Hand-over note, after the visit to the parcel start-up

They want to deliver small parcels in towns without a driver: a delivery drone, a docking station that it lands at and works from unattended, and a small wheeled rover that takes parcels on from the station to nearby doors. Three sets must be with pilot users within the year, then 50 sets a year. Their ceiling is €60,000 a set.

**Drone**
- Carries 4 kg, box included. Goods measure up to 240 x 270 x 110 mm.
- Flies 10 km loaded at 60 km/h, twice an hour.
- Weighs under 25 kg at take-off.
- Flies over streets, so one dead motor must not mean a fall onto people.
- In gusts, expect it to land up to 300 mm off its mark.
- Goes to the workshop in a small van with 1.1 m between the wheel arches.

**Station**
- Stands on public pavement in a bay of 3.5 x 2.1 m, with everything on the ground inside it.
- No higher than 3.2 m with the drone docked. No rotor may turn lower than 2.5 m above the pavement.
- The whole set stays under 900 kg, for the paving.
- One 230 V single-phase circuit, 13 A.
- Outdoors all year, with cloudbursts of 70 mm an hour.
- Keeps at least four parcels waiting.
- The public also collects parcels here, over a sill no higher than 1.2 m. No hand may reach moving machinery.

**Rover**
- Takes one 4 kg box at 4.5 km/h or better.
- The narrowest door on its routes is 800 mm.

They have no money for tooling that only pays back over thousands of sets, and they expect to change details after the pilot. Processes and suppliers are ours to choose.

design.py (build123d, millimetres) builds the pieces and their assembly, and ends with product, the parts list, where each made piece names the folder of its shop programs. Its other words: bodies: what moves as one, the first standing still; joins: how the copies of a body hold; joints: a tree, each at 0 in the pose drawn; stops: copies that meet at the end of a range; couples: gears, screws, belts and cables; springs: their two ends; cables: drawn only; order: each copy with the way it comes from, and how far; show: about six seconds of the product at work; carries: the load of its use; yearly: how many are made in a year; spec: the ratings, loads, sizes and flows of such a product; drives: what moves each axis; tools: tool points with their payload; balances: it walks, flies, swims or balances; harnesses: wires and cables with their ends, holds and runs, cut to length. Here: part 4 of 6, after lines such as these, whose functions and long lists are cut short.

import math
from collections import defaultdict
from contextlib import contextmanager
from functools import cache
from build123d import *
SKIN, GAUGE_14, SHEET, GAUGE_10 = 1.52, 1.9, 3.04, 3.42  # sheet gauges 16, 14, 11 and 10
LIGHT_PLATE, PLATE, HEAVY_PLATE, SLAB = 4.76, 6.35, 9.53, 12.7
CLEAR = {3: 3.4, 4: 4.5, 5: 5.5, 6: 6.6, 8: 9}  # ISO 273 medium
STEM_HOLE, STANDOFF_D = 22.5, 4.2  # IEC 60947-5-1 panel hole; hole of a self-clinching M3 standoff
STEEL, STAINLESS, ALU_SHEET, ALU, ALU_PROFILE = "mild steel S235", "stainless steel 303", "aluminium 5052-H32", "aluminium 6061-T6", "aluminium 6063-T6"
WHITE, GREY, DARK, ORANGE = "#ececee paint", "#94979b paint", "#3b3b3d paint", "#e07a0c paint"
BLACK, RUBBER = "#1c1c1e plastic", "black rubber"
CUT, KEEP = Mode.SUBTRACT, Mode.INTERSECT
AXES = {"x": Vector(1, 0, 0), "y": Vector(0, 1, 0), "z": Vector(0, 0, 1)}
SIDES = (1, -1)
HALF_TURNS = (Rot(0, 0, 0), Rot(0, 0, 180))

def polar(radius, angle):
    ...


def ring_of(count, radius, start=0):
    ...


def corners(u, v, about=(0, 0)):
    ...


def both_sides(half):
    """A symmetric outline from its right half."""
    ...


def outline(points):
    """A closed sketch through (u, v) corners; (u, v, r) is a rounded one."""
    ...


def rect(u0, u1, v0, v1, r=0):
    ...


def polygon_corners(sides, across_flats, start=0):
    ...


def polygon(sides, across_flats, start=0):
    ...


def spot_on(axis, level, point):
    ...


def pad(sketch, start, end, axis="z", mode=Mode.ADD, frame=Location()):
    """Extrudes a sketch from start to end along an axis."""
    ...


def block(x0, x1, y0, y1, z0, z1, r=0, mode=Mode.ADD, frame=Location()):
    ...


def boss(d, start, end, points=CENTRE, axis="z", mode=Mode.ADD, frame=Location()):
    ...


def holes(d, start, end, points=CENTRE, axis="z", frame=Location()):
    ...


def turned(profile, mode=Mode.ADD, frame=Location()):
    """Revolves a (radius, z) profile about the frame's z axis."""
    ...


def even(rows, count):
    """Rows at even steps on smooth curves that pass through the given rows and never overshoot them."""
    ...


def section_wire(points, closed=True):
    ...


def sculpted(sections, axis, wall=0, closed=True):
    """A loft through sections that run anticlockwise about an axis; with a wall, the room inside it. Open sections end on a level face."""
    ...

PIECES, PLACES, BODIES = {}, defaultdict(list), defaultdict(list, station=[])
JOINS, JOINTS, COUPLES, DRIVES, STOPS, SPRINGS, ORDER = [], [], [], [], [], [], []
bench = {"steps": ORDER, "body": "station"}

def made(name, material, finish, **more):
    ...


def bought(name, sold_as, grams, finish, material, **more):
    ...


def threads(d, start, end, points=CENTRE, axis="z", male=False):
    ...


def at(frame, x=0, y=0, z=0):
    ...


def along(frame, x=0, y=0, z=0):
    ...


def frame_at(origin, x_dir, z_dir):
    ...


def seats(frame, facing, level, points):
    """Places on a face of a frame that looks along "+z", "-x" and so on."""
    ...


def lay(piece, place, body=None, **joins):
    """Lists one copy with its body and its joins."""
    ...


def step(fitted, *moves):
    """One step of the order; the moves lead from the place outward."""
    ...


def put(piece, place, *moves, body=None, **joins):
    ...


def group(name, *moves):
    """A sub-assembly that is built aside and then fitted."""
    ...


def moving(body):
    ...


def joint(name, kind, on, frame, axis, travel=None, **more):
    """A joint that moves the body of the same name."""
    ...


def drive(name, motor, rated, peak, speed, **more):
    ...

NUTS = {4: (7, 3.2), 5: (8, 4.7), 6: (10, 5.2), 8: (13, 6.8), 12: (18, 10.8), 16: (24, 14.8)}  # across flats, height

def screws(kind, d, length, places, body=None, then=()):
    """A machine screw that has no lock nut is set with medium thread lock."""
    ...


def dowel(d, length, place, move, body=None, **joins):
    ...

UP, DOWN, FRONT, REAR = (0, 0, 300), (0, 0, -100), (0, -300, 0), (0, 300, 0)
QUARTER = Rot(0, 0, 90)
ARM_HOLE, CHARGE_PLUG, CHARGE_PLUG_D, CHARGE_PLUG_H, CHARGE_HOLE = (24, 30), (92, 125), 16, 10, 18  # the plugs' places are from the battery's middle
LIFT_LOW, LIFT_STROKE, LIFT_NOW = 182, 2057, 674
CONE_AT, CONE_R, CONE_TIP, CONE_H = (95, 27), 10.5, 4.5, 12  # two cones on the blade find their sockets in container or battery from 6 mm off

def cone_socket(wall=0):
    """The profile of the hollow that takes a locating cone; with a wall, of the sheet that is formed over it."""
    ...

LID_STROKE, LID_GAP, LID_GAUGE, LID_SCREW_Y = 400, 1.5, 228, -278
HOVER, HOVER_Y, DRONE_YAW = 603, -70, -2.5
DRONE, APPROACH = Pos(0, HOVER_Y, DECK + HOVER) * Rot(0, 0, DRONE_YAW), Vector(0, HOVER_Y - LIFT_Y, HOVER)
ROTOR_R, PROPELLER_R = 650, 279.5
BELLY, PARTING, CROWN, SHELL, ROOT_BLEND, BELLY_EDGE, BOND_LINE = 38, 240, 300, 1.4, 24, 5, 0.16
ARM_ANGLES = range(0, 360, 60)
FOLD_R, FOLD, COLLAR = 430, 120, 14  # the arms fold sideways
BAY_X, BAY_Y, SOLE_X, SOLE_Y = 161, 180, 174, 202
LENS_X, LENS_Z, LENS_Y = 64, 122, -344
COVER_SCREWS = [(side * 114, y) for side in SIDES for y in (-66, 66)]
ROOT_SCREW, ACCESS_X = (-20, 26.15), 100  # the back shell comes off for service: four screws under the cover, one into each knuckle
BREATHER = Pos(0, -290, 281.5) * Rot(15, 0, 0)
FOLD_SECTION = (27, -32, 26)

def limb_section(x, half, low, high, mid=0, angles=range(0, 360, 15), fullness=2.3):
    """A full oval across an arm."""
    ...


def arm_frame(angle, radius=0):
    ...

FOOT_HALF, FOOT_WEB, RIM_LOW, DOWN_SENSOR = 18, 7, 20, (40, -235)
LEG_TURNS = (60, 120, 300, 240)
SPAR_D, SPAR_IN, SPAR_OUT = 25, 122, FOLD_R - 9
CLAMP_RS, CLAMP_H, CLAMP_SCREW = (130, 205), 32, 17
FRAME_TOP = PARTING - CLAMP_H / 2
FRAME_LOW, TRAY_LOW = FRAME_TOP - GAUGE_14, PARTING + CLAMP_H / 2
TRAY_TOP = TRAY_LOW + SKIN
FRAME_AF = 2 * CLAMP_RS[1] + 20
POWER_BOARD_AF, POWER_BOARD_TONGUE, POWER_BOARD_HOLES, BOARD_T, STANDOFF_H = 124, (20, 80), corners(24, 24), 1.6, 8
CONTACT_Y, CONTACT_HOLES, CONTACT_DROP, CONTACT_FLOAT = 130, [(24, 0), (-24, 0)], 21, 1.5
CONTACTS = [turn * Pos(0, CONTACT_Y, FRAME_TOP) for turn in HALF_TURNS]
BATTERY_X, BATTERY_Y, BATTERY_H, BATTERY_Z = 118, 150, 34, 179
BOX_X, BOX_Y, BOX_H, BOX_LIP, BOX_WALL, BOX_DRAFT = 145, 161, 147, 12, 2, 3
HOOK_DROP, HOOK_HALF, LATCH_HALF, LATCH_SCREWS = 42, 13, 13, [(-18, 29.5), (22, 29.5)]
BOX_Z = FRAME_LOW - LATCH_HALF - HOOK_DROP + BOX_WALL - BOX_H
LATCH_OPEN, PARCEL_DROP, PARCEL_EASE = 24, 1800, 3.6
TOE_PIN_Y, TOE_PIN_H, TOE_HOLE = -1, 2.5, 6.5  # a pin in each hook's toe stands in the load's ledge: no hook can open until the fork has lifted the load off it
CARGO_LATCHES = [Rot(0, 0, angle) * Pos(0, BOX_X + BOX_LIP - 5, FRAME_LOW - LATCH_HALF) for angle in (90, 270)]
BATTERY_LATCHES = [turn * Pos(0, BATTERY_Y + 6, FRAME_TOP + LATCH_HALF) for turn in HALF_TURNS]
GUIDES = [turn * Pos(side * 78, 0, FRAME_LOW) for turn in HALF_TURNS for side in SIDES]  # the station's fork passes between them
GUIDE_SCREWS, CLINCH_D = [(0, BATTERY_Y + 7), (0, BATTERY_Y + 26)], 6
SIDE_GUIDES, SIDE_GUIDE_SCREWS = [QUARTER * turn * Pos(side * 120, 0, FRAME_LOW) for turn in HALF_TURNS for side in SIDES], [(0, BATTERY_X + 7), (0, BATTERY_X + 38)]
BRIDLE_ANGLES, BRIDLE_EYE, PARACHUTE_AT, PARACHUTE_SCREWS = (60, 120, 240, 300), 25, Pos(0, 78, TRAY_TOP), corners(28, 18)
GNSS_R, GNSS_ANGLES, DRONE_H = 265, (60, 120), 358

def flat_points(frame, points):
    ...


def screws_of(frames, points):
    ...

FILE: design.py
def clamp_screws():
    return screws_of([Rot(0, 0, angle) for angle in ARM_ANGLES], [(r, side * CLAMP_SCREW) for r in CLAMP_RS for side in SIDES])


def guide_screws():
    return screws_of(GUIDES, GUIDE_SCREWS) + screws_of(SIDE_GUIDES, SIDE_GUIDE_SCREWS)


@bought("Clinch lock nut", "self-clinching nylon-insert lock nut M3 for a 6 mm hole", 0.8, "zinc steel", STEEL, threads=threads(3, -1.5, 3.5))
def make_clinch_lock_nut():
    with BuildPart() as part:
        turned([(1.5, -1.5), (CLINCH_D / 2 + 0.04, -1.5), (CLINCH_D / 2 + 0.04, 0), (3.5, 0), (3.5, 3.5), (1.5, 3.5)])  # its knurl is left out
    return part.part


def lock_nut(d):
    with BuildPart() as part:
        pad(polygon(6, NUTS[d][0], 30), 0, 0.7 * d)
        boss(NUTS[d][0] - 0.4, 0, d)
        holes(d, 0, d)
    return part.part


@bought("Lock nut M5", "nylon-insert lock nut DIN 985 M5", 1.4, "stainless steel", "stainless steel 304", threads=threads(5, 0, 5))
def make_lock_nut_5():
    return lock_nut(5)


@bought("Lock nut M6", "nylon-insert lock nut DIN 985 M6", 2.4, "stainless steel", "stainless steel 304", threads=threads(6, 0, 6))
def make_lock_nut_6():
    return lock_nut(6)


@made("Frame plate", "aluminium 7075-T6", "black anodised aluminium")
def make_frame_plate():
    with BuildPart() as part:
        pad(polygon(6, FRAME_AF), 0, GAUGE_14)
        pad(polygon(6, FRAME_AF - 10, 30), 0, GAUGE_14, mode=KEEP)
        holes(CLINCH_D, 0, GAUGE_14, clamp_screws() + screws_of(CARGO_LATCHES + BATTERY_LATCHES, LATCH_SCREWS) + screws_of(CONTACTS, CONTACT_HOLES))
        holes(STANDOFF_D, 0, GAUGE_14, POWER_BOARD_HOLES)
        holes(4, 0, GAUGE_14, guide_screws())
        for turn in HALF_TURNS:
            block(-HOOK_HALF - 2, HOOK_HALF + 2, BATTERY_Y - 2, BATTERY_Y + 31, 0, GAUGE_14, 1.5, CUT, turn)
            pad(contact_section(CONTACT_FLOAT), 0, GAUGE_14, mode=CUT, frame=turn * Pos(0, CONTACT_Y))
            block(42, 112, -78, 78, 0, GAUGE_14, 14, CUT, turn)
            for side in SIDES:
                pad(outline([(128, side * 42, 8), (196, side * 42, 8), (165, side * 105, 8), (128, side * 105, 8)]), 0, GAUGE_14, mode=CUT, frame=turn)
    return part.part


@made("Avionics tray", "aluminium 7075-T6", "black anodised aluminium")
def make_avionics_tray():
    star = [p for angle in ARM_ANGLES for p in [*((*q, 6) for q in flat_points(Rot(0, 0, angle), [(FRAME_AF / 2, -26), (FRAME_AF / 2, 26)])), (*polar(145, angle + 30), 30)]]
    with BuildPart() as part:
        pad(outline(star), 0, SKIN)
        holes(CLEAR[3], 0, SKIN, clamp_screws() + COVER_SCREWS)
        block(-22, 22, -22, 22, 0, SKIN, 10, CUT)
        for angle in ARM_ANGLES:
            block(143, 193, -17, 17, 0, SKIN, 10, CUT, Rot(0, 0, angle))
        for angle in BRIDLE_ANGLES:
            block(CLAMP_RS[0] - 4, CLAMP_RS[0] + 4, -11, 11, 0, SKIN, 1, CUT, Rot(0, 0, angle))
        holes(CLEAR[4], 0, SKIN, flat_points(PARACHUTE_AT, PARACHUTE_SCREWS))
    return part.part


@made("Spar clamp", ALU, "black anodised aluminium")
def make_spar_clamp():
    with BuildPart() as part:
        pad(rect(-21, 21, -CLAMP_H / 2, CLAMP_H / 2, 1), -PLATE / 2, PLATE / 2, "x")
        holes(SPAR_D + 0.3, -PLATE, PLATE, axis="x")
        holes(CLEAR[3], -CLAMP_H / 2, CLAMP_H / 2, [(0, side * CLAMP_SCREW) for side in SIDES])
    return part.part


@made("Bridle clamp", ALU, "black anodised aluminium")
def make_bridle_clamp():
    """A spar clamp with an eye for one of the parachute's four bridle legs: 500 N at an opening shock of 10 g."""
    plain = make_spar_clamp()
    with BuildPart() as part:
        add(plain)
        pad(outline(both_sides([(10, CLAMP_H / 2), (10, BRIDLE_EYE + 10, 9)])), -PLATE / 2, PLATE / 2, "x")
        holes(8, -PLATE, PLATE, [(0, BRIDLE_EYE)], "x")
    return part.part


@bought("Spar", "carbon fibre tube 25 x 22, 299 long", 52, "#202022 plastic", "carbon fibre")
def make_spar():
    with BuildPart() as part:
        boss(SPAR_D, SPAR_IN, SPAR_OUT, axis="x")
        holes(SPAR_D - 3, SPAR_IN, SPAR_OUT, axis="x")
    return part.part


@bought("Standoff", "STANDOFF M3x8", 0.4, "stainless steel", STAINLESS)
def make_standoff():
    with BuildPart() as part:
        boss(STANDOFF_D, 0, STANDOFF_H)
        holes(3, 0, STANDOFF_H)
    return part.part


def fit_board(piece, sheet, far_face, points, *moves):
    """A circuit board on standoffs that are pressed into a sheet."""
    step([lay("Standoff", far_face * Pos(*p), press=sheet) for p in points], *moves)
    board = put(piece, far_face * Pos(0, 0, STANDOFF_H), *moves)
    screws("Button screw", 3, 8, seats(far_face, "+z", STANDOFF_H + BOARD_T, points), then=moves)
    return board


def power_board_outline():
    """Twelve flats, two of which run out in tongues toward the battery contacts."""
    right, (x, y) = polygon_corners(12, POWER_BOARD_AF, -90)[:6], POWER_BOARD_TONGUE
    return both_sides([(x, -y), (x, -60), *right[1:-1], (x, 60), (x, y)])

@made("Drone power board", "FR4", "green")
def make_drone_power_board():
    with BuildPart() as part:
        pad(outline(power_board_outline()), 0, BOARD_T)
        holes(3.2, 0, BOARD_T, POWER_BOARD_HOLES)
    return part.part


SPACER_H = CROWN - SHELL - TRAY_TOP


@bought("Cover spacer", "aluminium spacer M3 x 41, tapped both ends", 3, "aluminium", ALU, threads=threads(3, 0, 10) + threads(3, SPACER_H, SPACER_H - 10))
def make_cover_spacer():
    with BuildPart() as part:
        boss(6, 0, SPACER_H)
        holes(3, 0, 10)
        holes(3, SPACER_H - 10, SPACER_H)
    return part.part


def contact_section(gap=0):
    return rect(-15 - gap, 15 + gap, -7 - gap, 7 + gap, 3 + gap)


@bought("Battery contact", "blind-mate battery connector, 2 poles 90 A, with a tapered insert that floats 1.5 mm each way in its flange", 30, BLACK, "PBT-GF30")
def make_battery_contact():
    with BuildPart() as part:
        block(-29, 29, -10, 10, 0, 3, 2)
        loft([Pos(0, 0, z) * contact_section(gap) for z, gap in ((-CONTACT_DROP, -2), (3 - CONTACT_DROP, 0), (16, 0))], ruled=True)
        holes(CLEAR[3], 0, 3, CONTACT_HOLES)
    return part.part


@bought("Flight battery", "lithium battery cassette 44.4 V 19 Ah 850 Wh, two strings, each with its protection, thermistor, flight socket and charging socket", 4500, "#45474b plastic", "PC-ABS V0")
def make_flight_battery():
    ledge, floor = FRAME_TOP + LATCH_HALF - HOOK_DROP - BATTERY_Z, FRAME_TOP - CONTACT_DROP - PARCEL_EASE - 0.4 - BATTERY_Z
    with BuildPart() as part:
        block(-BATTERY_X, BATTERY_X, -BATTERY_Y, BATTERY_Y, 0, BATTERY_H, 10)
        chamfer(part.edges().group_by(Axis.Z)[-1], 3)
        block(-40, 40, -BATTERY_Y - 11, BATTERY_Y + 11, ledge, ledge + 8, 3)
        holes(TOE_HOLE, ledge, ledge + 4, screws_of(BATTERY_LATCHES, [(0, TOE_PIN_Y)]))
        for turn in HALF_TURNS:
            loft([turn * Pos(0, CONTACT_Y, z) * contact_section(gap) for z, gap in ((floor, 0.2), (BATTERY_H - 2, 0.2), (BATTERY_H, 2))], ruled=True, mode=CUT)
        for side in SIDES:
            turned([(0, 0), (CHARGE_PLUG_D / 2 + 2, 0), (CHARGE_PLUG_D / 2 + 0.2, 2), (CHARGE_PLUG_D / 2 + 0.2, CHARGE_PLUG_H), (0, CHARGE_PLUG_H)], CUT, Pos(side * CHARGE_PLUG[0], -CHARGE_PLUG[1]))
        for point in corners(*CONE_AT[::-1]):
            turned(cone_socket(), CUT, Pos(*point))
    return part.part


def bay_guide(battery_half, box_half, screw_points):
    """Leads the battery in to 0.6 mm and the container to 1.2, takes their side loads, and stops the container's lid."""
    lid, battery, lip = BOX_Z + BOX_H + BOX_WALL + PARCEL_EASE + 0.4 - FRAME_LOW, battery_half + 0.6, box_half + BOX_LIP + 1.2
    with BuildPart() as part:
        pad(outline([(battery, 0), (battery, lid + 10), (battery + 4, lid), (lip, lid), (lip, lid - 9), (lip + 4.5, lid - 17), (lip + 7.5, lid - 17), (lip + 7.5, 0)]), -6, 6, "x")
        pad(rect(battery + 5, lip + 2.5, lid + 6, -16, 4), -6, 6, "x", CUT)
        holes(2.8, -14, 0, screw_points)
    return part.part


@made("Bay guide", "PA12", BLACK)
def make_bay_guide():
    return bay_guide(BATTERY_Y, BOX_Y, GUIDE_SCREWS)


@made("Bay side guide", "PA12", BLACK)
def make_bay_side_guide():
    return bay_guide(BATTERY_X, BOX_X, SIDE_GUIDE_SCREWS)


def tray_form(half_x, half_y, depth, corner, edge, wall=0):
    """A drafted tub that hangs under z = 0; with a wall, the room inside it."""
    with BuildPart() as part:
        with BuildSketch():
            RectangleRounded(2 * (half_x - wall), 2 * (half_y - wall), corner - wall)
        extrude(amount=wall - depth, taper=BOX_DRAFT)
        fillet(part.edges().group_by(Axis.Z)[0], edge - wall)
    return part.part


TUB, LID = (BOX_X, BOX_Y, BOX_H, 26, 8), (BOX_X - BOX_WALL - 0.4, BOX_Y - BOX_WALL - 0.4, 12, 23.6, 4)
LIP_R = 16


def tub_form(wall=0):
    """The tub with the ribs of its floor, and the sockets for the fork's cones, either way round."""
    plain = tray_form(*TUB, wall)
    with BuildPart() as part:
        add(plain)
        for point in corners(*CONE_AT[::-1]):
            turned(cone_socket(wall), CUT, Pos(*point, -BOX_H))
        for y in (-55, 0, 55):
            loft([Pos(0, y, z - BOX_H) * rect(-90 - half, 90 + half, -half, half, half - 1) for z, half in ((0, 9 + 1.4 * wall), (3 + wall, 6 + 0.4 * wall))], mode=CUT)
    return part.part


def formed_tray(outer, room):
    with BuildPart() as part:
        add(outer)
        block(-BOX_X - BOX_LIP, BOX_X + BOX_LIP, -BOX_Y - BOX_LIP, BOX_Y + BOX_LIP, -BOX_WALL, 0, LIP_R)
        add(room, mode=CUT)
        holes(TOE_HOLE, -BOX_WALL, 0, screws_of(CARGO_LATCHES, [(0, TOE_PIN_Y)]))
    return part.part


@made("Container", "ASA", "#55565a plastic")
def make_container():
    return formed_tray(tub_form(), tub_form(BOX_WALL))


@made("Container lid", "ASA", "#55565a plastic")
def make_container_lid():
    return formed_tray(tray_form(*LID), tray_form(*LID, BOX_WALL))


def fit_container(floor, **joins):
    tub = put("Container", floor * Pos(0, 0, BOX_H), **joins)
    put("Container lid", floor * Pos(0, 0, BOX_H + BOX_WALL), UP, rests=tub)


# ---- Latches: x along the pivot, y outward. A spring shuts the hook, its shaft runs in two ears, and the servo only turns it
LATCH_SERVO = "metal-gear micro servo 5 V 0.35 N m with potentiometer"
SERVO_FACE, SERVO_TABS, SERVO_TONGUE = 35, [(-8.5, 0), (19.5, 0)], 3.05
HOOK_BAR, HOOK_BACK, HOOK_HUB, HOOK_PIN = (19.05, 50.8), 10, 5, 5
HOOK_SCREW, SHAFT_FLAT = [(0, 0)], 2  # a set screw bears on the shaft's flat
LATCH_EARS, SHAFT_HEAD, SHAFT_HEAD_D, SHAFT_SLOT = [(-24.4, -19.4), (HOOK_HALF + 0.3, 18.4)], (18.7, 23.7), 9, (3.2, 3)
SPRING_WIRE, SPRING_R, SPRING_TURNS, SPRING_XS, SPRING_LEG = 0.8, 3.3, 5.25, (-18.7, -13.7), 11.5


@made("Latch hook", ALU, "aluminium")
def make_latch_hook():
    with BuildPart() as part:
        block(-HOOK_HALF, HOOK_HALF, -HOOK_HUB, HOOK_BAR[0] - HOOK_HUB, HOOK_HUB - HOOK_BAR[1], HOOK_HUB)
        block(-HOOK_HALF, HOOK_HALF, -HOOK_HUB, HOOK_BACK, -HOOK_DROP, -HOOK_HUB, mode=CUT)
        holes(HOOK_PIN, -HOOK_HALF, HOOK_HALF, axis="x")
        holes(4, -HOOK_HUB, HOOK_BAR[0], HOOK_SCREW, "y")
        holes(3, HOOK_HUB - HOOK_BAR[1], -HOOK_DROP, [(0, TOE_PIN_Y)])
        holes(1, -HOOK_HALF, 5 - HOOK_HALF, [(SPRING_LEG, 0.1 - SPRING_R)], "x")
    return part.part


@made("Latch shaft", STAINLESS, "stainless steel")
def make_latch_shaft():
    """The slot for the servo's tongue stands upright, so that no weight reaches the servo."""
    r, end, (width, depth) = HOOK_PIN / 2 - 0.015, LATCH_EARS[0][0], SHAFT_SLOT
    with BuildPart() as part:
        turned([(0, end), (r - 0.5, end), (r, end + 0.5), (r, SHAFT_HEAD[0]), (SHAFT_HEAD_D / 2, SHAFT_HEAD[0]), (SHAFT_HEAD_D / 2, SHAFT_HEAD[1]), (0, SHAFT_HEAD[1])])
        block(-5, 5, SHAFT_FLAT, 5, -width, width, mode=CUT)
        block(-5, 5, -width / 2, width / 2, SHAFT_HEAD[1] - depth, SHAFT_HEAD[1], mode=CUT)
    return part.part


@bought("Latch spring", "torsion spring 0.8 x 7.4, 5.25 turns, stainless, 0.62 N mm a degree, fitted 60 degrees from FREE", 0.6, "stainless steel", "spring steel")
def make_latch_spring():
    (x0, x1), r = SPRING_XS, SPRING_R
    coil = frame_at((x0, 0, 0), (0, -1, 0), (1, 0, 0)) * Edge.make_helix((x1 - x0) / SPRING_TURNS, x1 - x0, r)
    legs = [Edge.make_line((x0, -r, SPRING_LEG), (x0, -r, 0)), *FilletPolyline((x1, 0, -r), (x1, SPRING_LEG, -r), (x1 + 4.5, SPRING_LEG, -r), radius=0.6).edges()]
    with BuildPart() as part:
        for path in (coil, *legs):
            sweep(Plane(path @ 0, z_dir=path % 0) * Face(Wire.make_circle(SPRING_WIRE / 2)), path, is_frenet=path is coil)
        with Locations(coil @ 0, coil @ 1):
            Sphere(SPRING_WIRE / 2 + 0.01)
    return part.part


@made("Latch bracket", "PA12", BLACK)
def make_latch_bracket():
    (first, _), (_, last) = LATCH_EARS
    with BuildPart() as part:
        block(first, SERVO_FACE, 25, 34, -LATCH_HALF, LATCH_HALF, 3)
        block(SERVO_FACE - 6, SERVO_FACE, -12, 30, -LATCH_HALF, LATCH_HALF)
        for ear in LATCH_EARS:
            block(*ear, -7, 30, -LATCH_HALF, LATCH_HALF)
        block(first, last, -7, -SPRING_R - SPRING_WIRE / 2, HOOK_HUB, LATCH_HALF)  # the spring's leg bears on this bridge
        block(-HOOK_HALF, last, -7, -1.5, HOOK_HUB, LATCH_HALF)  # and the shut hook under it
        holes(5.25, first, last, axis="x")
        block(SERVO_FACE - 6, SERVO_FACE, -6.2, 17.2, -6.2, 6.2, mode=CUT)
        holes(1.7, SERVO_FACE - 6, SERVO_FACE, SERVO_TABS, "x")
        holes(CLEAR[3], -LATCH_HALF, LATCH_HALF, LATCH_SCREWS)
        holes(CLEAR[4], 25, 34, HOOK_SCREW, "y")
    return part.part


@bought("Latch servo", LATCH_SERVO, 17, "#3a3a70 plastic", "PA6")
def make_latch_servo():
    with BuildPart() as part:
        block(SERVO_FACE - 11, SERVO_FACE + 17, -6, 17, -6, 6)
        block(SERVO_FACE, SERVO_FACE + 1.5, -11, 22, -6, 6)
        holes(2.4, SERVO_FACE, SERVO_FACE + 2, SERVO_TABS, "x")
        holes(5.1, SERVO_FACE - 11, SERVO_FACE - 3, axis="x")
    return part.part


@bought("Latch servo spline", LATCH_SERVO, 2, "brass", "brass C360")
def make_latch_servo_spline():
    with BuildPart() as part:
        boss(HOOK_PIN - 0.02, SHAFT_HEAD[1] - SHAFT_SLOT[1], SERVO_FACE - 3.1, axis="x")
        for side in SIDES:
            block(0, SHAFT_HEAD[1], side * SERVO_TONGUE / 2, side * HOOK_PIN, -3, 3, mode=CUT)
    return part.part


def fit_latch(name, latch, facing, load, **more):
    way_out = [(10.5, 0), (0, 80)] if facing == "+z" else [(13, 0), (0, -6), (8, 0), (0, -80)]
    with group(name, *(along(latch, 0, y, z) for y, z in way_out)):
        bracket = put("Latch bracket", latch)
        with moving(name), group(f"{name} hook", DOWN):
            hook = put("Latch hook", latch)
            dowel(3, 6, latch * Pos(0, TOE_PIN_Y, TOE_PIN_H - HOOK_DROP - 6), DOWN, press=hook)
            spring = put("Latch spring", latch, along(latch, x=-20), body="drone")
        put("Latch shaft", latch * Rot(0, 90, 0), along(latch, x=65), body=name)
        servo = step([lay("Latch servo", latch), lay("Latch servo spline", latch, name)], along(latch, x=30))
        screws("Set screw", 4, 10, seats(latch, "+y", SHAFT_FLAT + 10, HOOK_SCREW), name, [along(latch, y=24)])
        screws("Tapping screw", 2.2, 6.5, seats(latch, "+x", SERVO_FACE + 1.5, SERVO_TABS))
    bench["steps"][-1]["aside"] = dict.fromkeys(BODIES[load], (0, 0, PARCEL_EASE))
    screws("Cap screw", 3, 30, seats(latch, facing, LATCH_HALF if facing == "+z" else -LATCH_HALF, LATCH_SCREWS))
    joint(name, "hinge", "drone", latch, (1, 0, 0), [0, LATCH_OPEN], **more)
    STOPS.append({"joint": name, "at": 0, "between": [hook, bracket]})
    SPRINGS.append({"copy": spring, "from": ["drone", at(latch, SPRING_XS[0], -SPRING_R, SPRING_LEG)], "to": [name, at(latch, SPRING_XS[1] + 4.5, SPRING_LEG, -SPRING_R)]})
    drive(name, servo, 0.15, 0.35, 300)


# ---- Arms: x outward from the fold, z = 0 on the spar's axis
POD_X, POD_D, POD_LOW, POD_HIGH, MOTOR_SEAT = ROTOR_R - FOLD_R, 74, -8, 37, 18
ARM_ROWS = [(0, *FOLD_SECTION, 0), (60, 23, -22.5, 26, 3), (130, 20, -13, 27, 7), (POD_X - 18, 20, -5, 29, 11)]
ARM_WALL_T, PIN_Y, LUG_D, LUGS = 2.2, 25, 14, (-21, -10, 8, 19)  # the lugs' faces from below
POD_WALL, POD_FLOOR, POD_NECK, NECK_AT, SLEEVE_D = 1.8, 4, 46, [(0, 10)], 6.4
FOLD_PINS = [(0, side * PIN_Y) for side in SIDES]
HEEL, PIN_HOLE = polar(13, (180 - FOLD) / 2), 5.2
MOTOR_HOLES, HUB_HOLES, HUB_H, BELL_TOP = ring_of(4, 16, 45), [(9, 0), (-9, 0)], 7, 27
COOLER = Pos(76, 0, -17.4) * Rot(0, -7.9, 0)  # the flat under the arm
COOLER_SCREWS = [(-52, 0), (52, 0)]
LIGHT_Z, LIGHT_X = 8, POD_X + 42
ROTOR_MOTOR = "brushless outrunner motor 6012, 170 rpm/V, 44 V 1000 W, sensorless"


def fold_lugs(way, low, high):
    """The hinge and lock lugs of one half of the fold, with the heel that stops it."""
    boss(LUG_D, low, high, FOLD_PINS)
    pad(outline([(0, PIN_Y), (way * HEEL[0], PIN_Y + HEEL[1]), (way * COLLAR, PIN_Y - 7), (0, PIN_Y - 7)]), LUGS[1], LUGS[2])


KNUCKLE_L, KNUCKLE_WALL, KNUCKLE_RIB, LOCK_HEAD_ROOM = 38, 2, 1.6, 11
BELL_MOUTH = [(11, SPAR_OUT - FOLD_R), (11, -2.5), (13, 0), (0, 0)]


def fold_oval(start, end, inset):
    """A length of the fold's section, set in all round."""
    half, low, high = FOLD_SECTION
    return Solid.extrude(Face(section_wire(limb_section(start, half - inset, low + inset, high - inset))), (end - start, 0, 0))


@made("Fold knuckle", "PA12", WHITE)
def make_fold_knuckle():
    gap, seat = SHELL + 0.15, SPAR_D / 2 + 0.1
    with BuildPart() as pockets:
        add(fold_oval(-3, -KNUCKLE_L, gap + KNUCKLE_WALL))
        holes(2 * (seat + KNUCKLE_WALL), -KNUCKLE_L, 0, axis="x")
        for angle in (45, 135):
            block(-KNUCKLE_L, 0, -KNUCKLE_RIB / 2, KNUCKLE_RIB / 2, -40, 40, mode=CUT, frame=Rot(angle, 0, 0))
        holes(LUG_D + 5, -40, 40, FOLD_PINS)
        holes(7, 0, 40, [(ROOT_SCREW[0], 0)])
    with BuildPart() as part:
        add(fold_oval(0, -COLLAR, 0))
        add(fold_oval(-COLLAR, -KNUCKLE_L, gap))
        fold_lugs(-1, LUGS[0], LUGS[3])
        add(pockets.part, mode=CUT)
        holes(LUG_D + 0.6, LUGS[1], LUGS[2], FOLD_PINS)
        holes(LOCK_HEAD_ROOM, LUGS[3], 40, FOLD_PINS)
        holes(LOCK_HEAD_ROOM, -40, LUGS[0], FOLD_PINS)
        holes(PIN_HOLE, -40, 40, FOLD_PINS)
        holes(2.3, seat + KNUCKLE_WALL, 40, [(ROOT_SCREW[0], 0)])
        turned([(0, -KNUCKLE_L), (seat, -KNUCKLE_L), (seat, SPAR_OUT - FOLD_R), *BELL_MOUTH], CUT, Rot(0, 90, 0))
    return part.part


@bought("Motor sleeve", "flanged compression limiter for M4, 6.4 x 4, flange 10 x 1, stainless", 1, "stainless steel", "stainless steel 304")
def make_motor_sleeve():
    """The screw clamps the motor through it, and not through the plastic."""
    with BuildPart() as part:
        turned([(2.15, 0), (SLEEVE_D / 2, 0), (SLEEVE_D / 2, POD_FLOOR), (5, POD_FLOOR), (5, POD_FLOOR + 1), (2.15, POD_FLOOR + 1)])
    return part.part


@made("Drone arm", "PA12", WHITE)
def make_drone_arm():
    """Arm and motor pod in one piece."""
    sections, pod, r = [limb_section(*row) for row in even(ARM_ROWS, 8)], Pos(POD_X, 0, 0), POD_D / 2 - POD_WALL
    with BuildPart() as room:
        add(sculpted(sections, "x", ARM_WALL_T))
        block(12, POD_X - POD_NECK, -40, 40, -40, 40, mode=KEEP)
        block(-62, 62, -12.5, 12.5, -10, 1.2, mode=CUT, frame=COOLER)
        for x, _ in COOLER_SCREWS:
            block(x - 4, x + 4, -10, 10, 0, 6, mode=CUT, frame=COOLER)
    with BuildPart() as part:
        add(sculpted(sections, "x"))
        add(room.part, mode=CUT)
        turned([(0, POD_LOW), (POD_D / 2, POD_LOW, 7), (POD_D / 2, POD_HIGH), (0, POD_HIGH)], frame=pod * QUARTER)
        turned([(0, -16), (14.5, -16), (12, 0), (0, 0)], frame=Pos(LIGHT_X, 0, LIGHT_Z) * Rot(0, 90, 0))
        turned([(0, POD_LOW + POD_WALL), (r, POD_LOW + POD_WALL, 5), (r, MOTOR_SEAT - POD_FLOOR), (0, MOTOR_SEAT - POD_FLOOR)], CUT, pod * QUARTER)
        holes(2 * r, MOTOR_SEAT, POD_HIGH, frame=pod)
        holes(24, -POD_NECK - 1, -20, NECK_AT, "x", pod)
        holes(14, 0, MOTOR_SEAT, [(0, 0), (26, 0), (0, 26), (0, -26)], frame=pod)  # cooling air
        holes(SLEEVE_D + 0.2, 0, MOTOR_SEAT, MOTOR_HOLES, frame=pod)
        holes(10.5, POD_LOW, 0, MOTOR_HOLES, frame=pod)  # for the driver, and as drains
        holes(12.3, POD_X + 25, LIGHT_X, [(0, LIGHT_Z)], "x")
        fold_lugs(1, LUGS[1], LUGS[2])
        holes(LUG_D + 0.6, -40, LUGS[1] + 0.2, FOLD_PINS)
        holes(LUG_D + 0.6, LUGS[2] - 0.2, 40, FOLD_PINS)
        holes(PIN_HOLE, -40, 40, FOLD_PINS)
        holes(30, 0, 13, axis="x")
        block(-60.3, 60.3, -11.3, 11.3, -10, 0, 5, CUT, COOLER)
        block(-30, 30, -10.3, 10.3, 0, 12, 1, CUT, COOLER)
        holes(2.3, 0, 7, COOLER_SCREWS, frame=COOLER)
    return part.part


@bought("Fold lock pin", "ball-lock pin 5 x 40", 9, "stainless steel", STAINLESS)
def make_fold_lock_pin():
    with BuildPart() as part:
        turned([(0, -42), (2, -42), (2.5, -41), (2.5, 0), (5, 0), (5, 5, 1.5), (0, 5)])
    return part.part


@made("Cooling strip", ALU_SHEET, "black anodised aluminium")
def make_cooling_strip():
    with BuildPart() as part:
        block(-60, 60, -11, 11, -LIGHT_PLATE, 0, 5)
        holes(3.4, -LIGHT_PLATE, 0, COOLER_SCREWS)
    return part.part


@bought("Speed controller", "potted brushless speed controller 12S 40 A with lamp output", 30, BLACK, ALU)
def make_speed_controller():
    with BuildPart() as part:
        block(-28, 28, -10, 10, 0, 16, 0.4)
        sockets("Speed controller")
    return part.part


@bought("Rotor motor stator", ROTOR_MOTOR, 165, "copper", ALU, threads=threads(4, 0, 6, MOTOR_HOLES))
def make_rotor_motor_stator():
    with BuildPart() as part:
        turned([(3.05, 0), (29, 0), (29, 6), (10, 6), (10, 9), (30, 9), (30, 21), (10, 21), (10, 22.9), (3.05, 22.9)])
        for angle in range(0, 360, 30):
            block(17, 31, -1, 1, 9, 21, mode=CUT, frame=Rot(0, 0, angle))
        block(-28, -22, -6, 6, -11, 0)  # the leads' grommet
        holes(4, 0, 6, MOTOR_HOLES)
    return part.part


@bought("Rotor motor bell", ROTOR_MOTOR, 95, "black anodised aluminium", ALU, threads=threads(3, BELL_TOP, BELL_TOP - 4, HUB_HOLES))
def make_rotor_motor_bell():
    with BuildPart() as part:
        turned([(0, 1), (3, 1), (3, 23), (30.5, 23), (30.5, 8), (33, 8), (33, 23.5), (15, BELL_TOP), (2, BELL_TOP), (2, BELL_TOP + 4), (0, BELL_TOP + 4)])
        holes(9, 22, BELL_TOP, ring_of(6, 23, 30))
        holes(3, BELL_TOP - 4, BELL_TOP, HUB_HOLES)
    return part.part


BLADE = [(12, 20), (40, 30), (80, 47), (130, 44), (190, 34), (245, 22), (PROPELLER_R, 7)]  # radius, chord
BLADE_PITCH = 183  # 7.2 inches


def propeller(hand):
    """Two twisted blades; hand 1 turns anticlockwise seen from above."""
    sections = []
    for radius, chord in BLADE:
        twist = min(math.degrees(math.atan(BLADE_PITCH / (2 * math.pi * radius))), radius / 2)
        frame, plump = Pos(radius, 0, 2.5) * Rot(hand * twist, 0, 0), max(1, 32 / radius)
        lead, back, trail, face = (at(frame, 0, hand * u * chord, v * chord * plump) for u, v in ((0.4, 0), (-0.1, 0.07), (-0.6, 0), (-0.1, -0.015)))
        sections.append(Wire([Edge.make_spline([lead, back, trail]), Edge.make_spline([trail, face, lead])]))
    blade = Solid.make_loft(sections)
    with BuildPart() as part:
        boss(36, 0, HUB_H)
        add([turn * blade for turn in HALF_TURNS])
        holes(4.05, 0, HUB_H)
        holes(3.2, 0, HUB_H, HUB_HOLES)
    return part.part


@bought("Propeller CCW", "carbon propeller 22 x 7.2, anticlockwise", 48, "#202022 plastic", "carbon fibre")
def make_propeller_ccw():
    return propeller(1)


@bought("Propeller CW", "carbon propeller 22 x 7.2, clockwise", 48, "#202022 plastic", "carbon fibre")
def make_propeller_cw():
    return propeller(-1)


@bought("Green tip light", "navigation LED lamp, green, 5 V 1 W", 5, "#6fe070 plastic", "PC")
@bought("White tip light", "navigation LED lamp, white, 5 V 1 W", 5, "#f4f4f0 plastic", "PC")
def make_tip_light():
    with BuildPart() as part:
        turned([(0, -7), (6, -7), (6, 0), (12, 0), (11, 11, 9), (0, 11)])
    return part.part


def fit_arm(number, angle):
    fold, rotor, lock = f"fold {number}", f"rotor {number}", f"fold lock {number}"
    root = DRONE * arm_frame(angle, FOLD_R)
    seat, hand = root * Pos(POD_X, 0, MOTOR_SEAT), SIDES[number % 2]
    with moving(fold), group(f"arm {number}", along(root, x=60)):
        arm = put("Drone arm", root)
        motor = step([lay("Rotor motor stator", seat), lay("Rotor motor bell", seat * QUARTER, rotor)], UP)
        step([lay("Motor sleeve", place) for place in seats(seat, "-z", 0, MOTOR_HOLES)], DOWN)
        screws("Button screw", 4, 10, seats(seat, "-z", -POD_FLOOR - 1, MOTOR_HOLES))
        put("Green tip light" if angle == 180 else "White tip light", root * Pos(LIGHT_X, 0, LIGHT_Z) * Rot(0, 90, 0), along(root, x=30), glue=arm)
        with group(f"speed controller {number}", along(root * COOLER, z=-40)):
            strip = put("Cooling strip", root * COOLER)
            put("Speed controller", root * COOLER, UP, glue=strip)  # thermal adhesive
        screws("Tapping screw", 2.9, 9.5, seats(root * COOLER, "-z", -LIGHT_PLATE, COOLER_SCREWS))
    screws("Cap screw", 5, 45, [root * Pos(0, PIN_Y, LUGS[3])])
    put("Lock nut M5", seats(root, "-z", LUGS[0], FOLD_PINS)[0], (0, 0, -30))
    put("Fold lock pin", root * Pos(0, -PIN_Y, LUGS[3]), (0, 0, 60), body=lock)
    hub = seat * Pos(0, 0, BELL_TOP) * QUARTER
    put("Propeller CCW" if hand > 0 else "Propeller CW", hub, UP, body=rotor)
    screws("Button screw", 3, 10, seats(hub, "+z", HUB_H, HUB_HOLES), rotor)
    joint(lock, "slide", "drone", root * Pos(0, -PIN_Y, 0), (0, 0, 1), [0, 60], comes_out=True)
    joint(fold, "hinge", "drone", root * Pos(0, PIN_Y, 0), (0, 0, 1), [0, FOLD], after={lock: 60, rotor: 70 * hand, f"rotor {number % 6 + 1}": -41 * hand}, holds_by="hand")  # spread, the lock pin holds it
    joint(rotor, "hinge", fold, seat, (0, 0, hand))
    STOPS.extend({"joint": fold, "at": end, "between": [arm, f"Fold knuckle-{number}"]} for end in (0, FOLD))
    drive(rotor, motor, 1.0, 1.5, 30000)


# ---- Avionics, on damping foam tape whose thickness is left out
AVIONICS = {"Flight controller": [(62, 0), (-62, 0)], "Vision computer": [(0, -88)]}


@bought("Flight controller", "flight controller with triple IMU, barometer and RTK receiver, 5 V 3 W", 75, "#d0702a plastic", ALU)
def make_flight_controller():
    with BuildPart() as part:
        block(-20, 20, -28, 28, 0, 16, 4)
        block(-16, 16, -16, 16, 16, 24, 3)
        sockets("Flight controller")
    return part.part


@bought("Vision computer", "vision computer with two 4G modems and antennas, 12 to 55 V 20 W", 260, "black anodised aluminium", ALU)
def make_vision_computer():
    with BuildPart() as part:
        block(-50, 50, -28, 28, 0, 30, 4)
        for x in range(-40, 41, 8):
            block(x - 2, x + 2, -28, 28, 22, 30, mode=CUT)
        sockets("Vision computer")
    return part.part


@bought("Parachute", "parachute canister for 20 kg with a four-leg aramid bridle, 300 N ejector, its own cell, trigger and motor cut-off", 700, "#b02820 plastic", "PA6", threads=threads(4, 0, 8, PARACHUTE_SCREWS))
def make_parachute():
    with BuildPart() as part:
        block(-66, 66, -45, 38, 0, 49, 36)
        fillet(part.edges().group_by(Axis.Z)[-1], 6)
        holes(4, 0, 8, PARACHUTE_SCREWS)
    return part.part


def bridle():
    """Each leg is hitched through the eye of a bridle clamp, so that the aircraft hangs level from its spars."""
    legs = []
    for angle in BRIDLE_ANGLES:
        x, y = polar(CLAMP_RS[0], angle)
        start = (math.copysign(40, x), 113, TRAY_TOP + 36) if y > 0 else (math.copysign(58, x), 47, TRAY_TOP + 36)
        points = [(start, (x - start[0], y - start[1], 0)), ((x, y, PARTING + BRIDLE_EYE), (x, y, -60) if y > 0 else (0, -1, -0.5))]
        legs.append({"d": 3, "finish": "#c8b050 plastic", "through": [["drone", at(DRONE, *point), along(DRONE, *way).normalized()] for point, way in points]})
    return legs


@made("Antenna mast", "PA12", WHITE)
def make_antenna_mast():
    """Stands on a rear spar and rises through the back shell."""
    top = DRONE_H - PARTING - 20
    with BuildPart() as part:
        turned([(4, 8), (6, 8), (6, 44), (25, 44), (25, top), (23, top), (23, 46), (4, 46)])
        holes(SPAR_D + 0.3, -10, 10, axis="x")
        pad(rect(-2.8, 2.8, 14, 34, 2), -10, 0, "x", CUT)
    return part.part


@bought("GNSS antenna", "multi-band GNSS antenna 52 mm", 35, "#8a8c90 plastic", "ASA")
def make_gnss_antenna():
    with BuildPart() as part:
        turned([(0, -5), (22.8, -5), (22.8, 0), (27, 0), (26, 20, 10), (0, 20)])
    return part.part


def fit_drone_frame():
    plate = put("Frame plate", DRONE * Pos(0, 0, FRAME_LOW))
    fit_board("Drone power board", plate, DRONE * Pos(0, 0, FRAME_LOW), POWER_BOARD_HOLES, UP)
    for facing, level, points, way in (("-z", FRAME_LOW, clamp_screws() + screws_of(BATTERY_LATCHES, LATCH_SCREWS) + screws_of(CONTACTS, CONTACT_HOLES), DOWN),
                                       ("+z", FRAME_TOP, screws_of(CARGO_LATCHES, LATCH_SCREWS), UP)):
        step([lay("Clinch lock nut", place, press=plate) for place in seats(DRONE, facing, level, points)], way)
    for contact in CONTACTS:
        put("Battery contact", DRONE * contact, UP)
        screws("Button screw", 3, 8, seats(DRONE * contact, "+z", 3, CONTACT_HOLES))
    step([lay(piece, DRONE * guide) for piece, guides in (("Bay guide", GUIDES), ("Bay side guide", SIDE_GUIDES)) for guide in guides], DOWN)
    screws("Tapping screw", 3.5, 13, seats(DRONE, "+z", FRAME_TOP, guide_screws()))
    put("Flight battery", DRONE * Pos(0, 0, BATTERY_Z), DOWN, body="battery")  # battery and container really go in last, through the open hooks
    with moving("parcel"), group("parcel", DOWN):
        fit_container(DRONE * Pos(0, 0, BOX_Z))
    for k in (0, 1):
        fit_latch(f"cargo latch {k + 1}", DRONE * CARGO_LATCHES[k], "-z", "parcel", after={"parcel.slide": -PARCEL_EASE})
        fit_latch(f"battery latch {k + 1}", DRONE * BATTERY_LATCHES[k], "+z", "battery", after={"battery": -PARCEL_EASE})


def fit_spars(belly, legs):
    for angle in ARM_ANGLES:
        line = DRONE * arm_frame(angle)
        with group(f"spar at {angle}", UP):  # bonded in a jig
            spar = put("Spar", line, glue=legs.get(angle, []))
            for radius in reversed(CLAMP_RS):
                put("Bridle clamp" if radius == CLAMP_RS[0] and angle in BRIDLE_ANGLES else "Spar clamp", line * Pos(radius, 0, 0), along(line, x=-120), glue=spar)
            put("Fold knuckle", line * Pos(FOLD_R, 0, 0), along(line, x=60), glue=[spar, belly])


def fit_avionics():
    with group("avionics tray", UP):
        tray = put("Avionics tray", DRONE * Pos(0, 0, TRAY_LOW))
        step([lay("Cover spacer", DRONE * Pos(x, y, TRAY_TOP)) for x, y in COVER_SCREWS], UP)
        screws("Button screw", 3, 8, seats(DRONE, "-z", TRAY_LOW, COVER_SCREWS))
        put("Parachute", DRONE * PARACHUTE_AT, UP)
        screws("Button screw", 4, 8, seats(DRONE * PARACHUTE_AT, "-z", -SKIN, PARACHUTE_SCREWS))
    screws("Cap screw", 3, 40, seats(DRONE, "+z", TRAY_TOP, clamp_screws()))
    step([lay(piece, DRONE * Pos(x, y, TRAY_TOP) * HALF_TURNS[x < 0], glue=tray) for piece, points in AVIONICS.items() for x, y in points], UP)


def fit_drone():
    # The drone flies free of the station: this is its way down to the deck, and its yaw
    joint("drone", "turn-slide", "station", Pos(DRONE.position), APPROACH.normalized(), {"slide": [-APPROACH.length, 2500], "turn": [-180, 180]}, about=(0, 0, 1), loose=True)
    with moving("drone"), group("drone", UP):
        with group("belly"):
            belly = put("Belly shell", DRONE)
            legs = {round(math.degrees(math.atan2(y, x)) / 60) % 6 * 60: put("Drone leg", DRONE * Pos(x, y, BELLY + SHELL) * Rot(0, 0, turn), UP, glue=belly) for (x, y), turn in zip(corners(SOLE_X, SOLE_Y), LEG_TURNS)}
            step([lay("Drone foot", DRONE * Pos(x, y, 0)) for x, y in corners(SOLE_X, SOLE_Y)], DOWN)
            screws("Tapping screw", 3.5, 19, seats(DRONE, "-z", BELLY - FOOT_WEB, corners(SOLE_X, SOLE_Y)), then=[DOWN])
            step([lay("Bay wall", DRONE * turn * Pos(0, BAY_Y + 1, 0), glue=belly) for turn in HALF_TURNS], UP)
            with group("belly rim", DOWN):
                rim = put("Belly rim", DRONE, glue=belly)
                for side, piece in zip(SIDES, ("Landing camera", "Rangefinder")):
                    put(piece, DRONE * Pos(side * DOWN_SENSOR[0], DOWN_SENSOR[1], RIM_LOW + 2), UP, glue=rim)
            for lens in seats(DRONE, "-y", LENS_Y, [(side * LENS_X, LENS_Z) for side in SIDES]):
                bezel = put("Lens bezel", lens, along(lens, z=50), glue=belly)
                put("Stereo camera", lens, along(lens, z=50), glue=bezel)
        with group("centre frame", UP):
            fit_drone_frame()
        fit_spars(belly, legs)
        for k, angle in enumerate(ARM_ANGLES):  # their leads are plugged in while the board lies open
            fit_arm(k + 1, angle)
        fit_avionics()
        seals = ["Nose seal", "Tail seal", *(f"{hand} {end} flank seal" for hand in ("Left", "Right") for end in ("front", "rear"))]
        step([lay(piece, DRONE * Pos(0, 0, PARTING), glue=belly) for piece in seals], UP)
        back = put("Back shell", DRONE, UP)
        screws("Button screw", 3, 8, seats(DRONE, "+z", CROWN, COVER_SCREWS))
        screws("Tapping screw", 2.9, 9.5, seats(DRONE, "+z", PARTING + ROOT_SCREW[1], ring_of(6, FOLD_R + ROOT_SCREW[0])))
        put("Breather", DRONE * BREATHER, along(DRONE * BREATHER, z=30), glue=back)
        for angle in GNSS_ANGLES:
            foot = DRONE * arm_frame(angle, GNSS_R)
            mast = put("Antenna mast", foot, UP, glue=back)
            put("GNSS antenna", foot * Pos(0, 0, DRONE_H - PARTING - 20), UP, glue=mast)
        put("Top cover", DRONE, UP, snap=back)
    # Container and battery hang free on the hooks: these are their ways down on the fork
    unloaded = {"drone.slide": -APPROACH.length, "drone.turn": -DRONE_YAW, "cargo latch 1": LATCH_OPEN, "cargo latch 2": LATCH_OPEN, "roof hatch": LID_STROKE, "lift": -LIFT_NOW, "parcel.slide": PARCEL_DROP}
    joint("parcel", "turn-slide", "drone", DRONE, (0, 0, -1), {"slide": [-PARCEL_EASE, PARCEL_DROP], "turn": [0, 90]}, loose=True, after=unloaded)
    joint("battery", "slide", "drone", DRONE, (0, 0, -1), [-PARCEL_EASE, 400], loose=True, after={**unloaded, "battery latch 1": LATCH_OPEN, "battery latch 2": LATCH_OPEN})


# ======================================================================================================================
# Rover. Its frame stands on the ground amid the wheels; the nose points to -y.
# ======================================================================================================================
ROVER_YAW, ROVER_BACK = -51, 413
ROVER = Pos(-3265, -260, 0) * Rot(0, 0, ROVER_YAW)
WHEEL_R, WHEEL_W, WHEEL_IN, AXLE_Y, RIM_R = 125, 84, 216, 170, 68
BODY_X, BODY_FRONT, BODY_REAR, BODY_LOW, BODY_TOP = 287, -392, 345, 268, 558
BODY_WALL, BODY_DRAFT, BODY_CORNERS, BODY_EDGE = 2.5, 1, (72, 24), 16
BONNET = [(-420, 516), (-220, BODY_TOP)]  # the top falls toward the nose
CHASSIS_X, CHASSIS_LOW, CHASSIS_TOP, CHASSIS_YS = 205, 84, 269, (-240, 255)
ROVER_DECK = CHASSIS_TOP + SHEET
ROVER_DECK_SCREWS = [(side * 240, y) for side in SIDES for y in (-60, 60, 235)]
BODY_BLOCKS = [(side * 268, y) for side in SIDES for y in (0, 300)]
CRADLE_Z, CRADLE_Y, CRADLE_SCREWS = 345, 160, [(184, -130), (184, 130)]  # the cargo bay opens to the rear
CARGO_OPENING, CRADLE_STOPS = (-166, 166, 282, 520, 16), [(x, side * y) for x, y in ((117, 165), (149, 100)) for side in SIDES]
CHARGE_AT, POWER_AT = (-160, 190), (-160, 235)  # on the rear bulkhead
SCOOP_AT, SCOOP_D, SCOOP_FLOOR = (266, 334), 76, -308
WHIPS, STUBS = [(side * 180, -348, 543) for side in SIDES], [(side * 185, -270, 567) for side in SIDES]
NOSE_LOW, NOSE_END, NOSE_NECK, NOSE_DRAFT, LAMP_Z, LAMP_TURN = 135, -208, 13, 3, 186, 32
ANTENNA_HOLE, BUMPER_HOLE = 8.5, 12
WHEEL_MOTOR_HOLES = ring_of(4, 23.5, 45)
WHEEL_MOTOR = "sealed brushless motor 24 V 100 W with 25:1 planetary gearbox, Hall encoder and 0.4 N m brake"


def body_plan(inset):
    x, (front, rear) = BODY_X - inset, (r - inset for r in BODY_CORNERS)
    return outline(both_sides([(x, BODY_FRONT + inset, front), (x, BODY_REAR - inset, rear)]))


def draft_at(z):
    return (z - BODY_LOW) * math.tan(math.radians(BODY_DRAFT))


def rover_form(wall=0, low=BODY_LOW):
    """The body as one solid; with a wall, the room inside it."""
    (y0, z0), (y1, z1) = BONNET
    with BuildPart() as part:
        loft([Pos(0, 0, z) * body_plan(wall + draft_at(z)) for z in (low, BODY_TOP + 10)], ruled=True)
        pad(outline([(y0, 0), (400, 0), (400, z1 - wall), (y1, z1 - wall, 900), (y0, z0 - wall)]), -300, 300, "x", KEEP)
        fillet([edge for edge in part.edges() if edge.bounding_box().min.Z > 450], BODY_EDGE - wall)
        for x, y, z in WHIPS + STUBS:
            turned([(0, -26), (28 - 1.09 * wall, -26), (17 - 0.66 * wall, -wall, 3 - wall), (0, -wall)], frame=Pos(x, y, z))
    return part.part


def wall_seat(facing, along_wall, z):
    """A place on the body's outside, with z square to the drafted wall."""
    level = {"+x": BODY_X, "-x": -BODY_X, "+y": BODY_REAR, "-y": BODY_FRONT}[facing]
    out = AXES[facing[1]] * math.copysign(1, level)
    return frame_at(spot_on(facing[1], level, (along_wall, z)) - out * draft_at(z), AXES["z"].cross(out), out + AXES["z"] * math.tan(math.radians(BODY_DRAFT)))


SONAR_Z = 402
SONAR_R = BODY_CORNERS[0] - draft_at(SONAR_Z)  # the front pair stands on the body's round corners
FRONT_SONARS = [Pos(side * (BODY_X - BODY_CORNERS[0]), BODY_FRONT + BODY_CORNERS[0], SONAR_Z) * Rot(0, 0, side * 14) * Pos(0, -SONAR_R, 0) * Rot(90 - BODY_DRAFT, 0, 0) for side in SIDES]
SIDE_SONARS = [wall_seat(facing, y, SONAR_Z) for facing in ("+x", "-x") for y in (-165, 300)]
EYE, STATUS_LAMP, ROVER_STOP = wall_seat("-y", 0, 448), wall_seat("-y", 0, 294), wall_seat("+y", 232, 470)
LAMP_STEM = 10
REAR_EYE, REAR_SONARS = wall_seat("+y", -232, SONAR_Z), [wall_seat("+y", side * 232, 335) for side in SIDES]  # for backing into the station
GATE_LOCK, GATE_LOCK_SCREWS, STRIKE_HOLE = wall_seat("+y", -186, 485), [(24, 12), (24, -12)], 12
HEAD_AT = Pos(0, -352, 530) * Rot(math.degrees(math.atan2(BONNET[1][1] - BONNET[0][1], BONNET[1][0] - BONNET[0][0])), 0, 0) * Pos(0, 0, 0.28)
HEAD_SCREWS, BONNET_VENTS = [(45, 8), (-45, 8)], [(x, -12) for x in range(94, 137, 14)]
BODY_HOLES = [*((seat, 16.5) for seat in FRONT_SONARS + SIDE_SONARS + REAR_SONARS), *((seat, STEM_HOLE) for seat in (EYE, REAR_EYE, ROVER_STOP)), (STATUS_LAMP, 6.2), (HEAD_AT * Pos(0, 8), 20),
              *((HEAD_AT * Pos(*p), 4) for p in HEAD_SCREWS + both_sides(BONNET_VENTS)), (GATE_LOCK, STRIKE_HOLE), *((GATE_LOCK * Pos(*p), CLEAR[4]) for p in GATE_LOCK_SCREWS)]

@made("Rover body", "ABS", WHITE)
def make_rover_body():
    outer, room = rover_form(), rover_form(BODY_WALL)
    with BuildPart() as part:
        add(outer)
        add(room, mode=CUT)
        pad(rect(*CARGO_OPENING), 300, 400, "y", CUT)
        holes(SCOOP_D, -400, SCOOP_FLOOR, [(side * SCOOP_AT[0], SCOOP_AT[1]) for side in SIDES], "y")
        for seat, d in BODY_HOLES:
            holes(d, -6, 2, frame=seat)
        holes(ANTENNA_HOLE, 520, 580, [p[:2] for p in WHIPS + STUBS])
    return part.part


@made("Left camera scoop", "PA12", WHITE)
def make_left_camera_scoop():
    skin, lens = rover_form(), [(SCOOP_AT[0] - 2, SCOOP_AT[1])]
    with BuildPart() as part:
        boss(SCOOP_D - 0.4, -400, SCOOP_FLOOR - 0.2, [SCOOP_AT], "y")
        holes(SCOOP_D - 5, -400, SCOOP_FLOOR - 3, [SCOOP_AT], "y")
        add(skin, mode=KEEP)
        boss(36, SCOOP_FLOOR - 16, SCOOP_FLOOR - 1, lens, "y")
        holes(16.3, -400, SCOOP_FLOOR, lens, "y")
    return part.part


@made("Right camera scoop", "PA12", WHITE)
def make_right_camera_scoop():
    with BuildPart() as part:
        mirror(make_left_camera_scoop(), Plane.YZ)
    return part.part


NOSE_CORNER = (BODY_X - BODY_CORNERS[0] - 4, BODY_FRONT + BODY_CORNERS[0])
LAMP_SEATS = [Pos(side * NOSE_CORNER[0], NOSE_CORNER[1], LAMP_Z) * Rot(0, 0, side * LAMP_TURN) * Rot(90, 0, 0) * Pos(0, 0, BODY_CORNERS[0] - 9) for side in SIDES]
NOSE_BLOCKS = [Pos(side * x, NOSE_CORNER[1], CHASSIS_TOP) * Rot(0, 0, side * turn) * Pos(side * on, NOSE_NECK + BODY_WALL + 8 - BODY_CORNERS[0], 0)
               for side in SIDES for x, turn, on in ((110, 0, 0), (NOSE_CORNER[0], 90 - NOSE_DRAFT, 50))]
NOSE_SCREWS = [tuple(at(place))[:2] for place in NOSE_BLOCKS]
WHEEL_ARCH_R, BUMPER_LEAD = WHEEL_R + 8, Pos(0, BODY_FRONT + 3, NOSE_LOW + 17) * Rot(90, 0, 0)


def nose_form(wall=0, past=0):
    """The nose as one solid; with a wall, the room inside it. It may run on past its trimmed edges."""
    rows = [(NOSE_LOW - past, 3), (NOSE_LOW + 36, 3), (238 - wall / 3, 0), (256 - wall / 3, NOSE_NECK), (CHASSIS_TOP - 0.3 + past, NOSE_NECK)]  # height, set-back
    sections, slope = [], math.tan(math.radians(NOSE_DRAFT))
    for z, inset in rows:
        r = BODY_CORNERS[0] - inset - wall
        x, y = NOSE_CORNER[0] + r * math.tan(math.radians(45 - NOSE_DRAFT / 2)), NOSE_CORNER[1] - r
        sections.append(Pos(0, 0, z) * outline(both_sides([(x, y, r), (x + (NOSE_END + past - y) * slope, NOSE_END + past)])))
    with BuildPart() as part:
        loft(sections, ruled=True)
        fillet(part.edges().filter_by_position(Axis.Z, 236, 239), 8 - wall)
        for seat in LAMP_SEATS:
            turned([(0, -wall), (25 + 0.4 * wall, -wall), (40 + 1.4 * wall, 15), (0, 15)], CUT, seat)
            fillet(part.edges(Select.NEW), 6 - wall)
    return part.part


@made("Rover nose", "ABS", WHITE)
def make_rover_nose():
    outer, room = nose_form(), nose_form(BODY_WALL, 5)
    with BuildPart() as part:
        add(outer)
        add(room, mode=CUT)
        holes(2 * WHEEL_ARCH_R, -300, 300, [(-AXLE_Y, WHEEL_R)], "x")
        for seat in LAMP_SEATS:
            holes(STEM_HOLE, -5, 1, frame=seat)
        holes(BUMPER_HOLE, -5, 1, frame=BUMPER_LEAD)
    return part.part


@made("Nose block", "PA12", BLACK)
def make_nose_block():
    with BuildPart() as part:
        pad(outline(both_sides([(20, -8), (20, -5), (6, 6, 4)])), -13, 0)
        holes(2.8, -13, 0)
    return part.part


@bought("Bumper", "self-adhesive safety edge 410 x 34, normally closed", 260, "#303032 rubber", "rubber EPDM")
def make_bumper():
    with BuildPart() as part:
        pad(outline([(0, 0), (0, 34), (-20, 32, 7), (-20, 2, 7)]), -205, 205, "x")
        sockets("Bumper")
    return part.part


@bought("Head lamp", "LED lamp 48 mm, 24 V 3 W, M22 stem", 40, "#ffffff plastic", "PC", threads=threads(22, 0, -10, male=True))
def make_head_lamp():
    with BuildPart() as part:
        turned([(0, -10), (11, -10), (11, 0), (24, 0), (24, 7), (12, 11, 20), (0, 11)])
        sockets("Head lamp")
    return part.part


@bought("Rear sensor", "time-of-flight depth sensor 54 mm, USB 5 V 2 W, M22 stem", 60, BLACK, "PC", threads=threads(22, 0, -12, male=True))
@bought("Front sensor", "time-of-flight depth sensor 54 mm, USB 5 V 2 W, M22 stem", 60, BLACK, "PC", threads=threads(22, 0, -12, male=True))
def make_front_sensor():
    with BuildPart() as part:
        turned([(0, -12), (11, -12), (11, 0), (27, 0), (26, 4, 2), (0, 4)])
        sockets("Front sensor")
    return part.part


@bought("Stop button", "emergency stop button 22 mm, two normally closed contacts", 50, "#c8201c plastic", "PA6", threads=threads(22, 0, -14, male=True))
def make_stop_button():
    with BuildPart() as part:
        turned([(0, -30), (10, -30), (10, -14), (11, -14), (11, 0), (15, 0), (15, 8), (9, 8), (9, 14), (20, 14), (20, 26, 8), (0, 26)])
    return part.part


@bought("Sonar", "sealed ultrasonic sensor 22 mm, 5 V", 12, BLACK, "PBT-GF30")
def make_sonar():
    with BuildPart() as part:
        turned([(0, -20), (8.1, -20), (8.1, 0), (12, 0), (11, 2.5), (0, 2.5)])
    return part.part


SONAR_BOSS_H = 13


@made("Sonar boss", "PA12", WHITE)
def make_sonar_boss():
    with BuildPart() as part:
        turned([(8.25, -4), (22, -4), (17, SONAR_BOSS_H, 3), (8.25, SONAR_BOSS_H)])
        holes(2 * SONAR_R, -30, 30, [(0, 0.05 - SONAR_R)], "y")
    return part.part


@bought("Status lamp", "status LED 20 x 8, blue, 5 V, with a sealed M6 stem", 3, "#283060 plastic", "PC", threads=threads(6, 0, -LAMP_STEM, male=True))
def make_status_lamp():
    with BuildPart() as part:
        block(-10, 10, -4.5, 4.5, 0, 2, 4)
        boss(6, -LAMP_STEM, 0)
    return part.part


@bought("Vent membrane", "self-adhesive water-repellent polyester vent mesh 56 x 12", 0.2, "#404042 plastic", "PET")
def make_vent_membrane():
    with BuildPart() as part:
        block(-28, 28, -6, 6, -0.3, 0, 3)
    return part.part


@bought("Whip antenna", "4G antenna 88 mm, M8 stud", 25, BLACK, "TPU", threads=threads(8, 0, -12, male=True))
def make_whip_antenna():
    with BuildPart() as part:
        turned([(0, -12), (4, -12), (4, 0), (15, 0), (14, 9), (7, 24), (5.5, 88, 3), (0, 88)])
    return part.part


@bought("Helix antenna", "helical GNSS antenna 28 x 64, M8 stud", 30, BLACK, "ASA", threads=threads(8, 0, -12, male=True))
def make_helix_antenna():
    with BuildPart() as part:
        turned([(0, -12), (4, -12), (4, 0), (14, 0), (14, 64, 3), (0, 64)])
    return part.part


CAMERA_BAR_AT, CAMERA_BAR_SCREWS = Pos(0, -366, 559), [(25, 0), (-25, 0)]
HEAD_LAMPS = [Pos(side * 52, -392, 527) * Rot(90, 0, 0) for side in SIDES]


@made("Camera stand", "PA12", BLACK)
def make_camera_stand():
    top = CAMERA_BAR_AT.position.Z
    with BuildPart() as part:
        pad(outline([(BODY_FRONT, 506), (BODY_FRONT, 545, 3), (-325, 550, 5), (-318, 506)]), -80, 80, "x")
        block(-62, 62, -386, -340, 540, top, 10)
        pad(outline([(BODY_FRONT + 3.5, 490), (BODY_FRONT + 3.5, 521), (-300, 521), (-300, 490)]), -90, 90, "x", CUT)
        block(-90, 90, -37, 60, -30, 0.05, mode=CUT, frame=HEAD_AT)
        holes(2.8, 0, 12, HEAD_SCREWS, frame=HEAD_AT)
        holes(18, 500, top, [(0, -350)])
        block(-58, 58, -388, -354, 500, 541, 4, CUT)  # cable way
        for seat in HEAD_LAMPS:
            holes(6, -6, 0, [(0, 7)], frame=seat)
        holes(CLEAR[4], -50, 0, CAMERA_BAR_SCREWS, frame=CAMERA_BAR_AT)
        holes(9, -60, -4, CAMERA_BAR_SCREWS, frame=CAMERA_BAR_AT)
    return part.part


@bought("Flood lamp", "self-adhesive LED panel 42 x 24, 5 V 1 W", 8, "#8e8e90 plastic", "PC")
def make_flood_lamp():
    with BuildPart() as part:
        block(-21, 21, -12, 12, 0, 3, 3)
    return part.part


@bought("Camera bar", "stereo camera bar 200 x 72 with display, USB 5 V 4 W", 420, "#2c2d30 plastic", ALU, threads=threads(4, 0, 8, CAMERA_BAR_SCREWS))
def make_camera_bar():
    with BuildPart() as part:
        pad(rect(-108, 108, 0, 72, 35), -28, 28, "y")
        fillet(part.faces().filter_by(Axis.Y).edges(), 6)
        pad(rect(-88, 88, 14, 58, 21), -28, -26, "y", CUT)
        pad(rect(-42, 42, 20, 52, 3), -27, -25, "y")
        boss(24, -29, -25, [(66, 36), (-66, 36)], "y")
        holes(15, -29, -27, [(66, 36), (-66, 36)], "y")
        holes(4, 0, 8, CAMERA_BAR_SCREWS)
        sockets("Camera bar")
    return part.part


# ---- Chassis
ROVER_FLOOR = CHASSIS_LOW + SHEET
ROVER_BOARD_AT, ROVER_BOARD_SIZE, ROVER_BOARD_HOLES = Pos(135, 0, CHASSIS_LOW), (90, 170), [(side * 40, y) for side in SIDES for y in (-80, 0, 80)]
ROVER_BATTERY_HOLES, COMPUTER_HOLES, DRIVER_HOLES = corners(40, 104), corners(35, 68), [(62, 0), (-62, 0)]
ROVER_COMPUTER_AT, DRIVER_Z = Pos(-135, 0, ROVER_FLOOR), 220
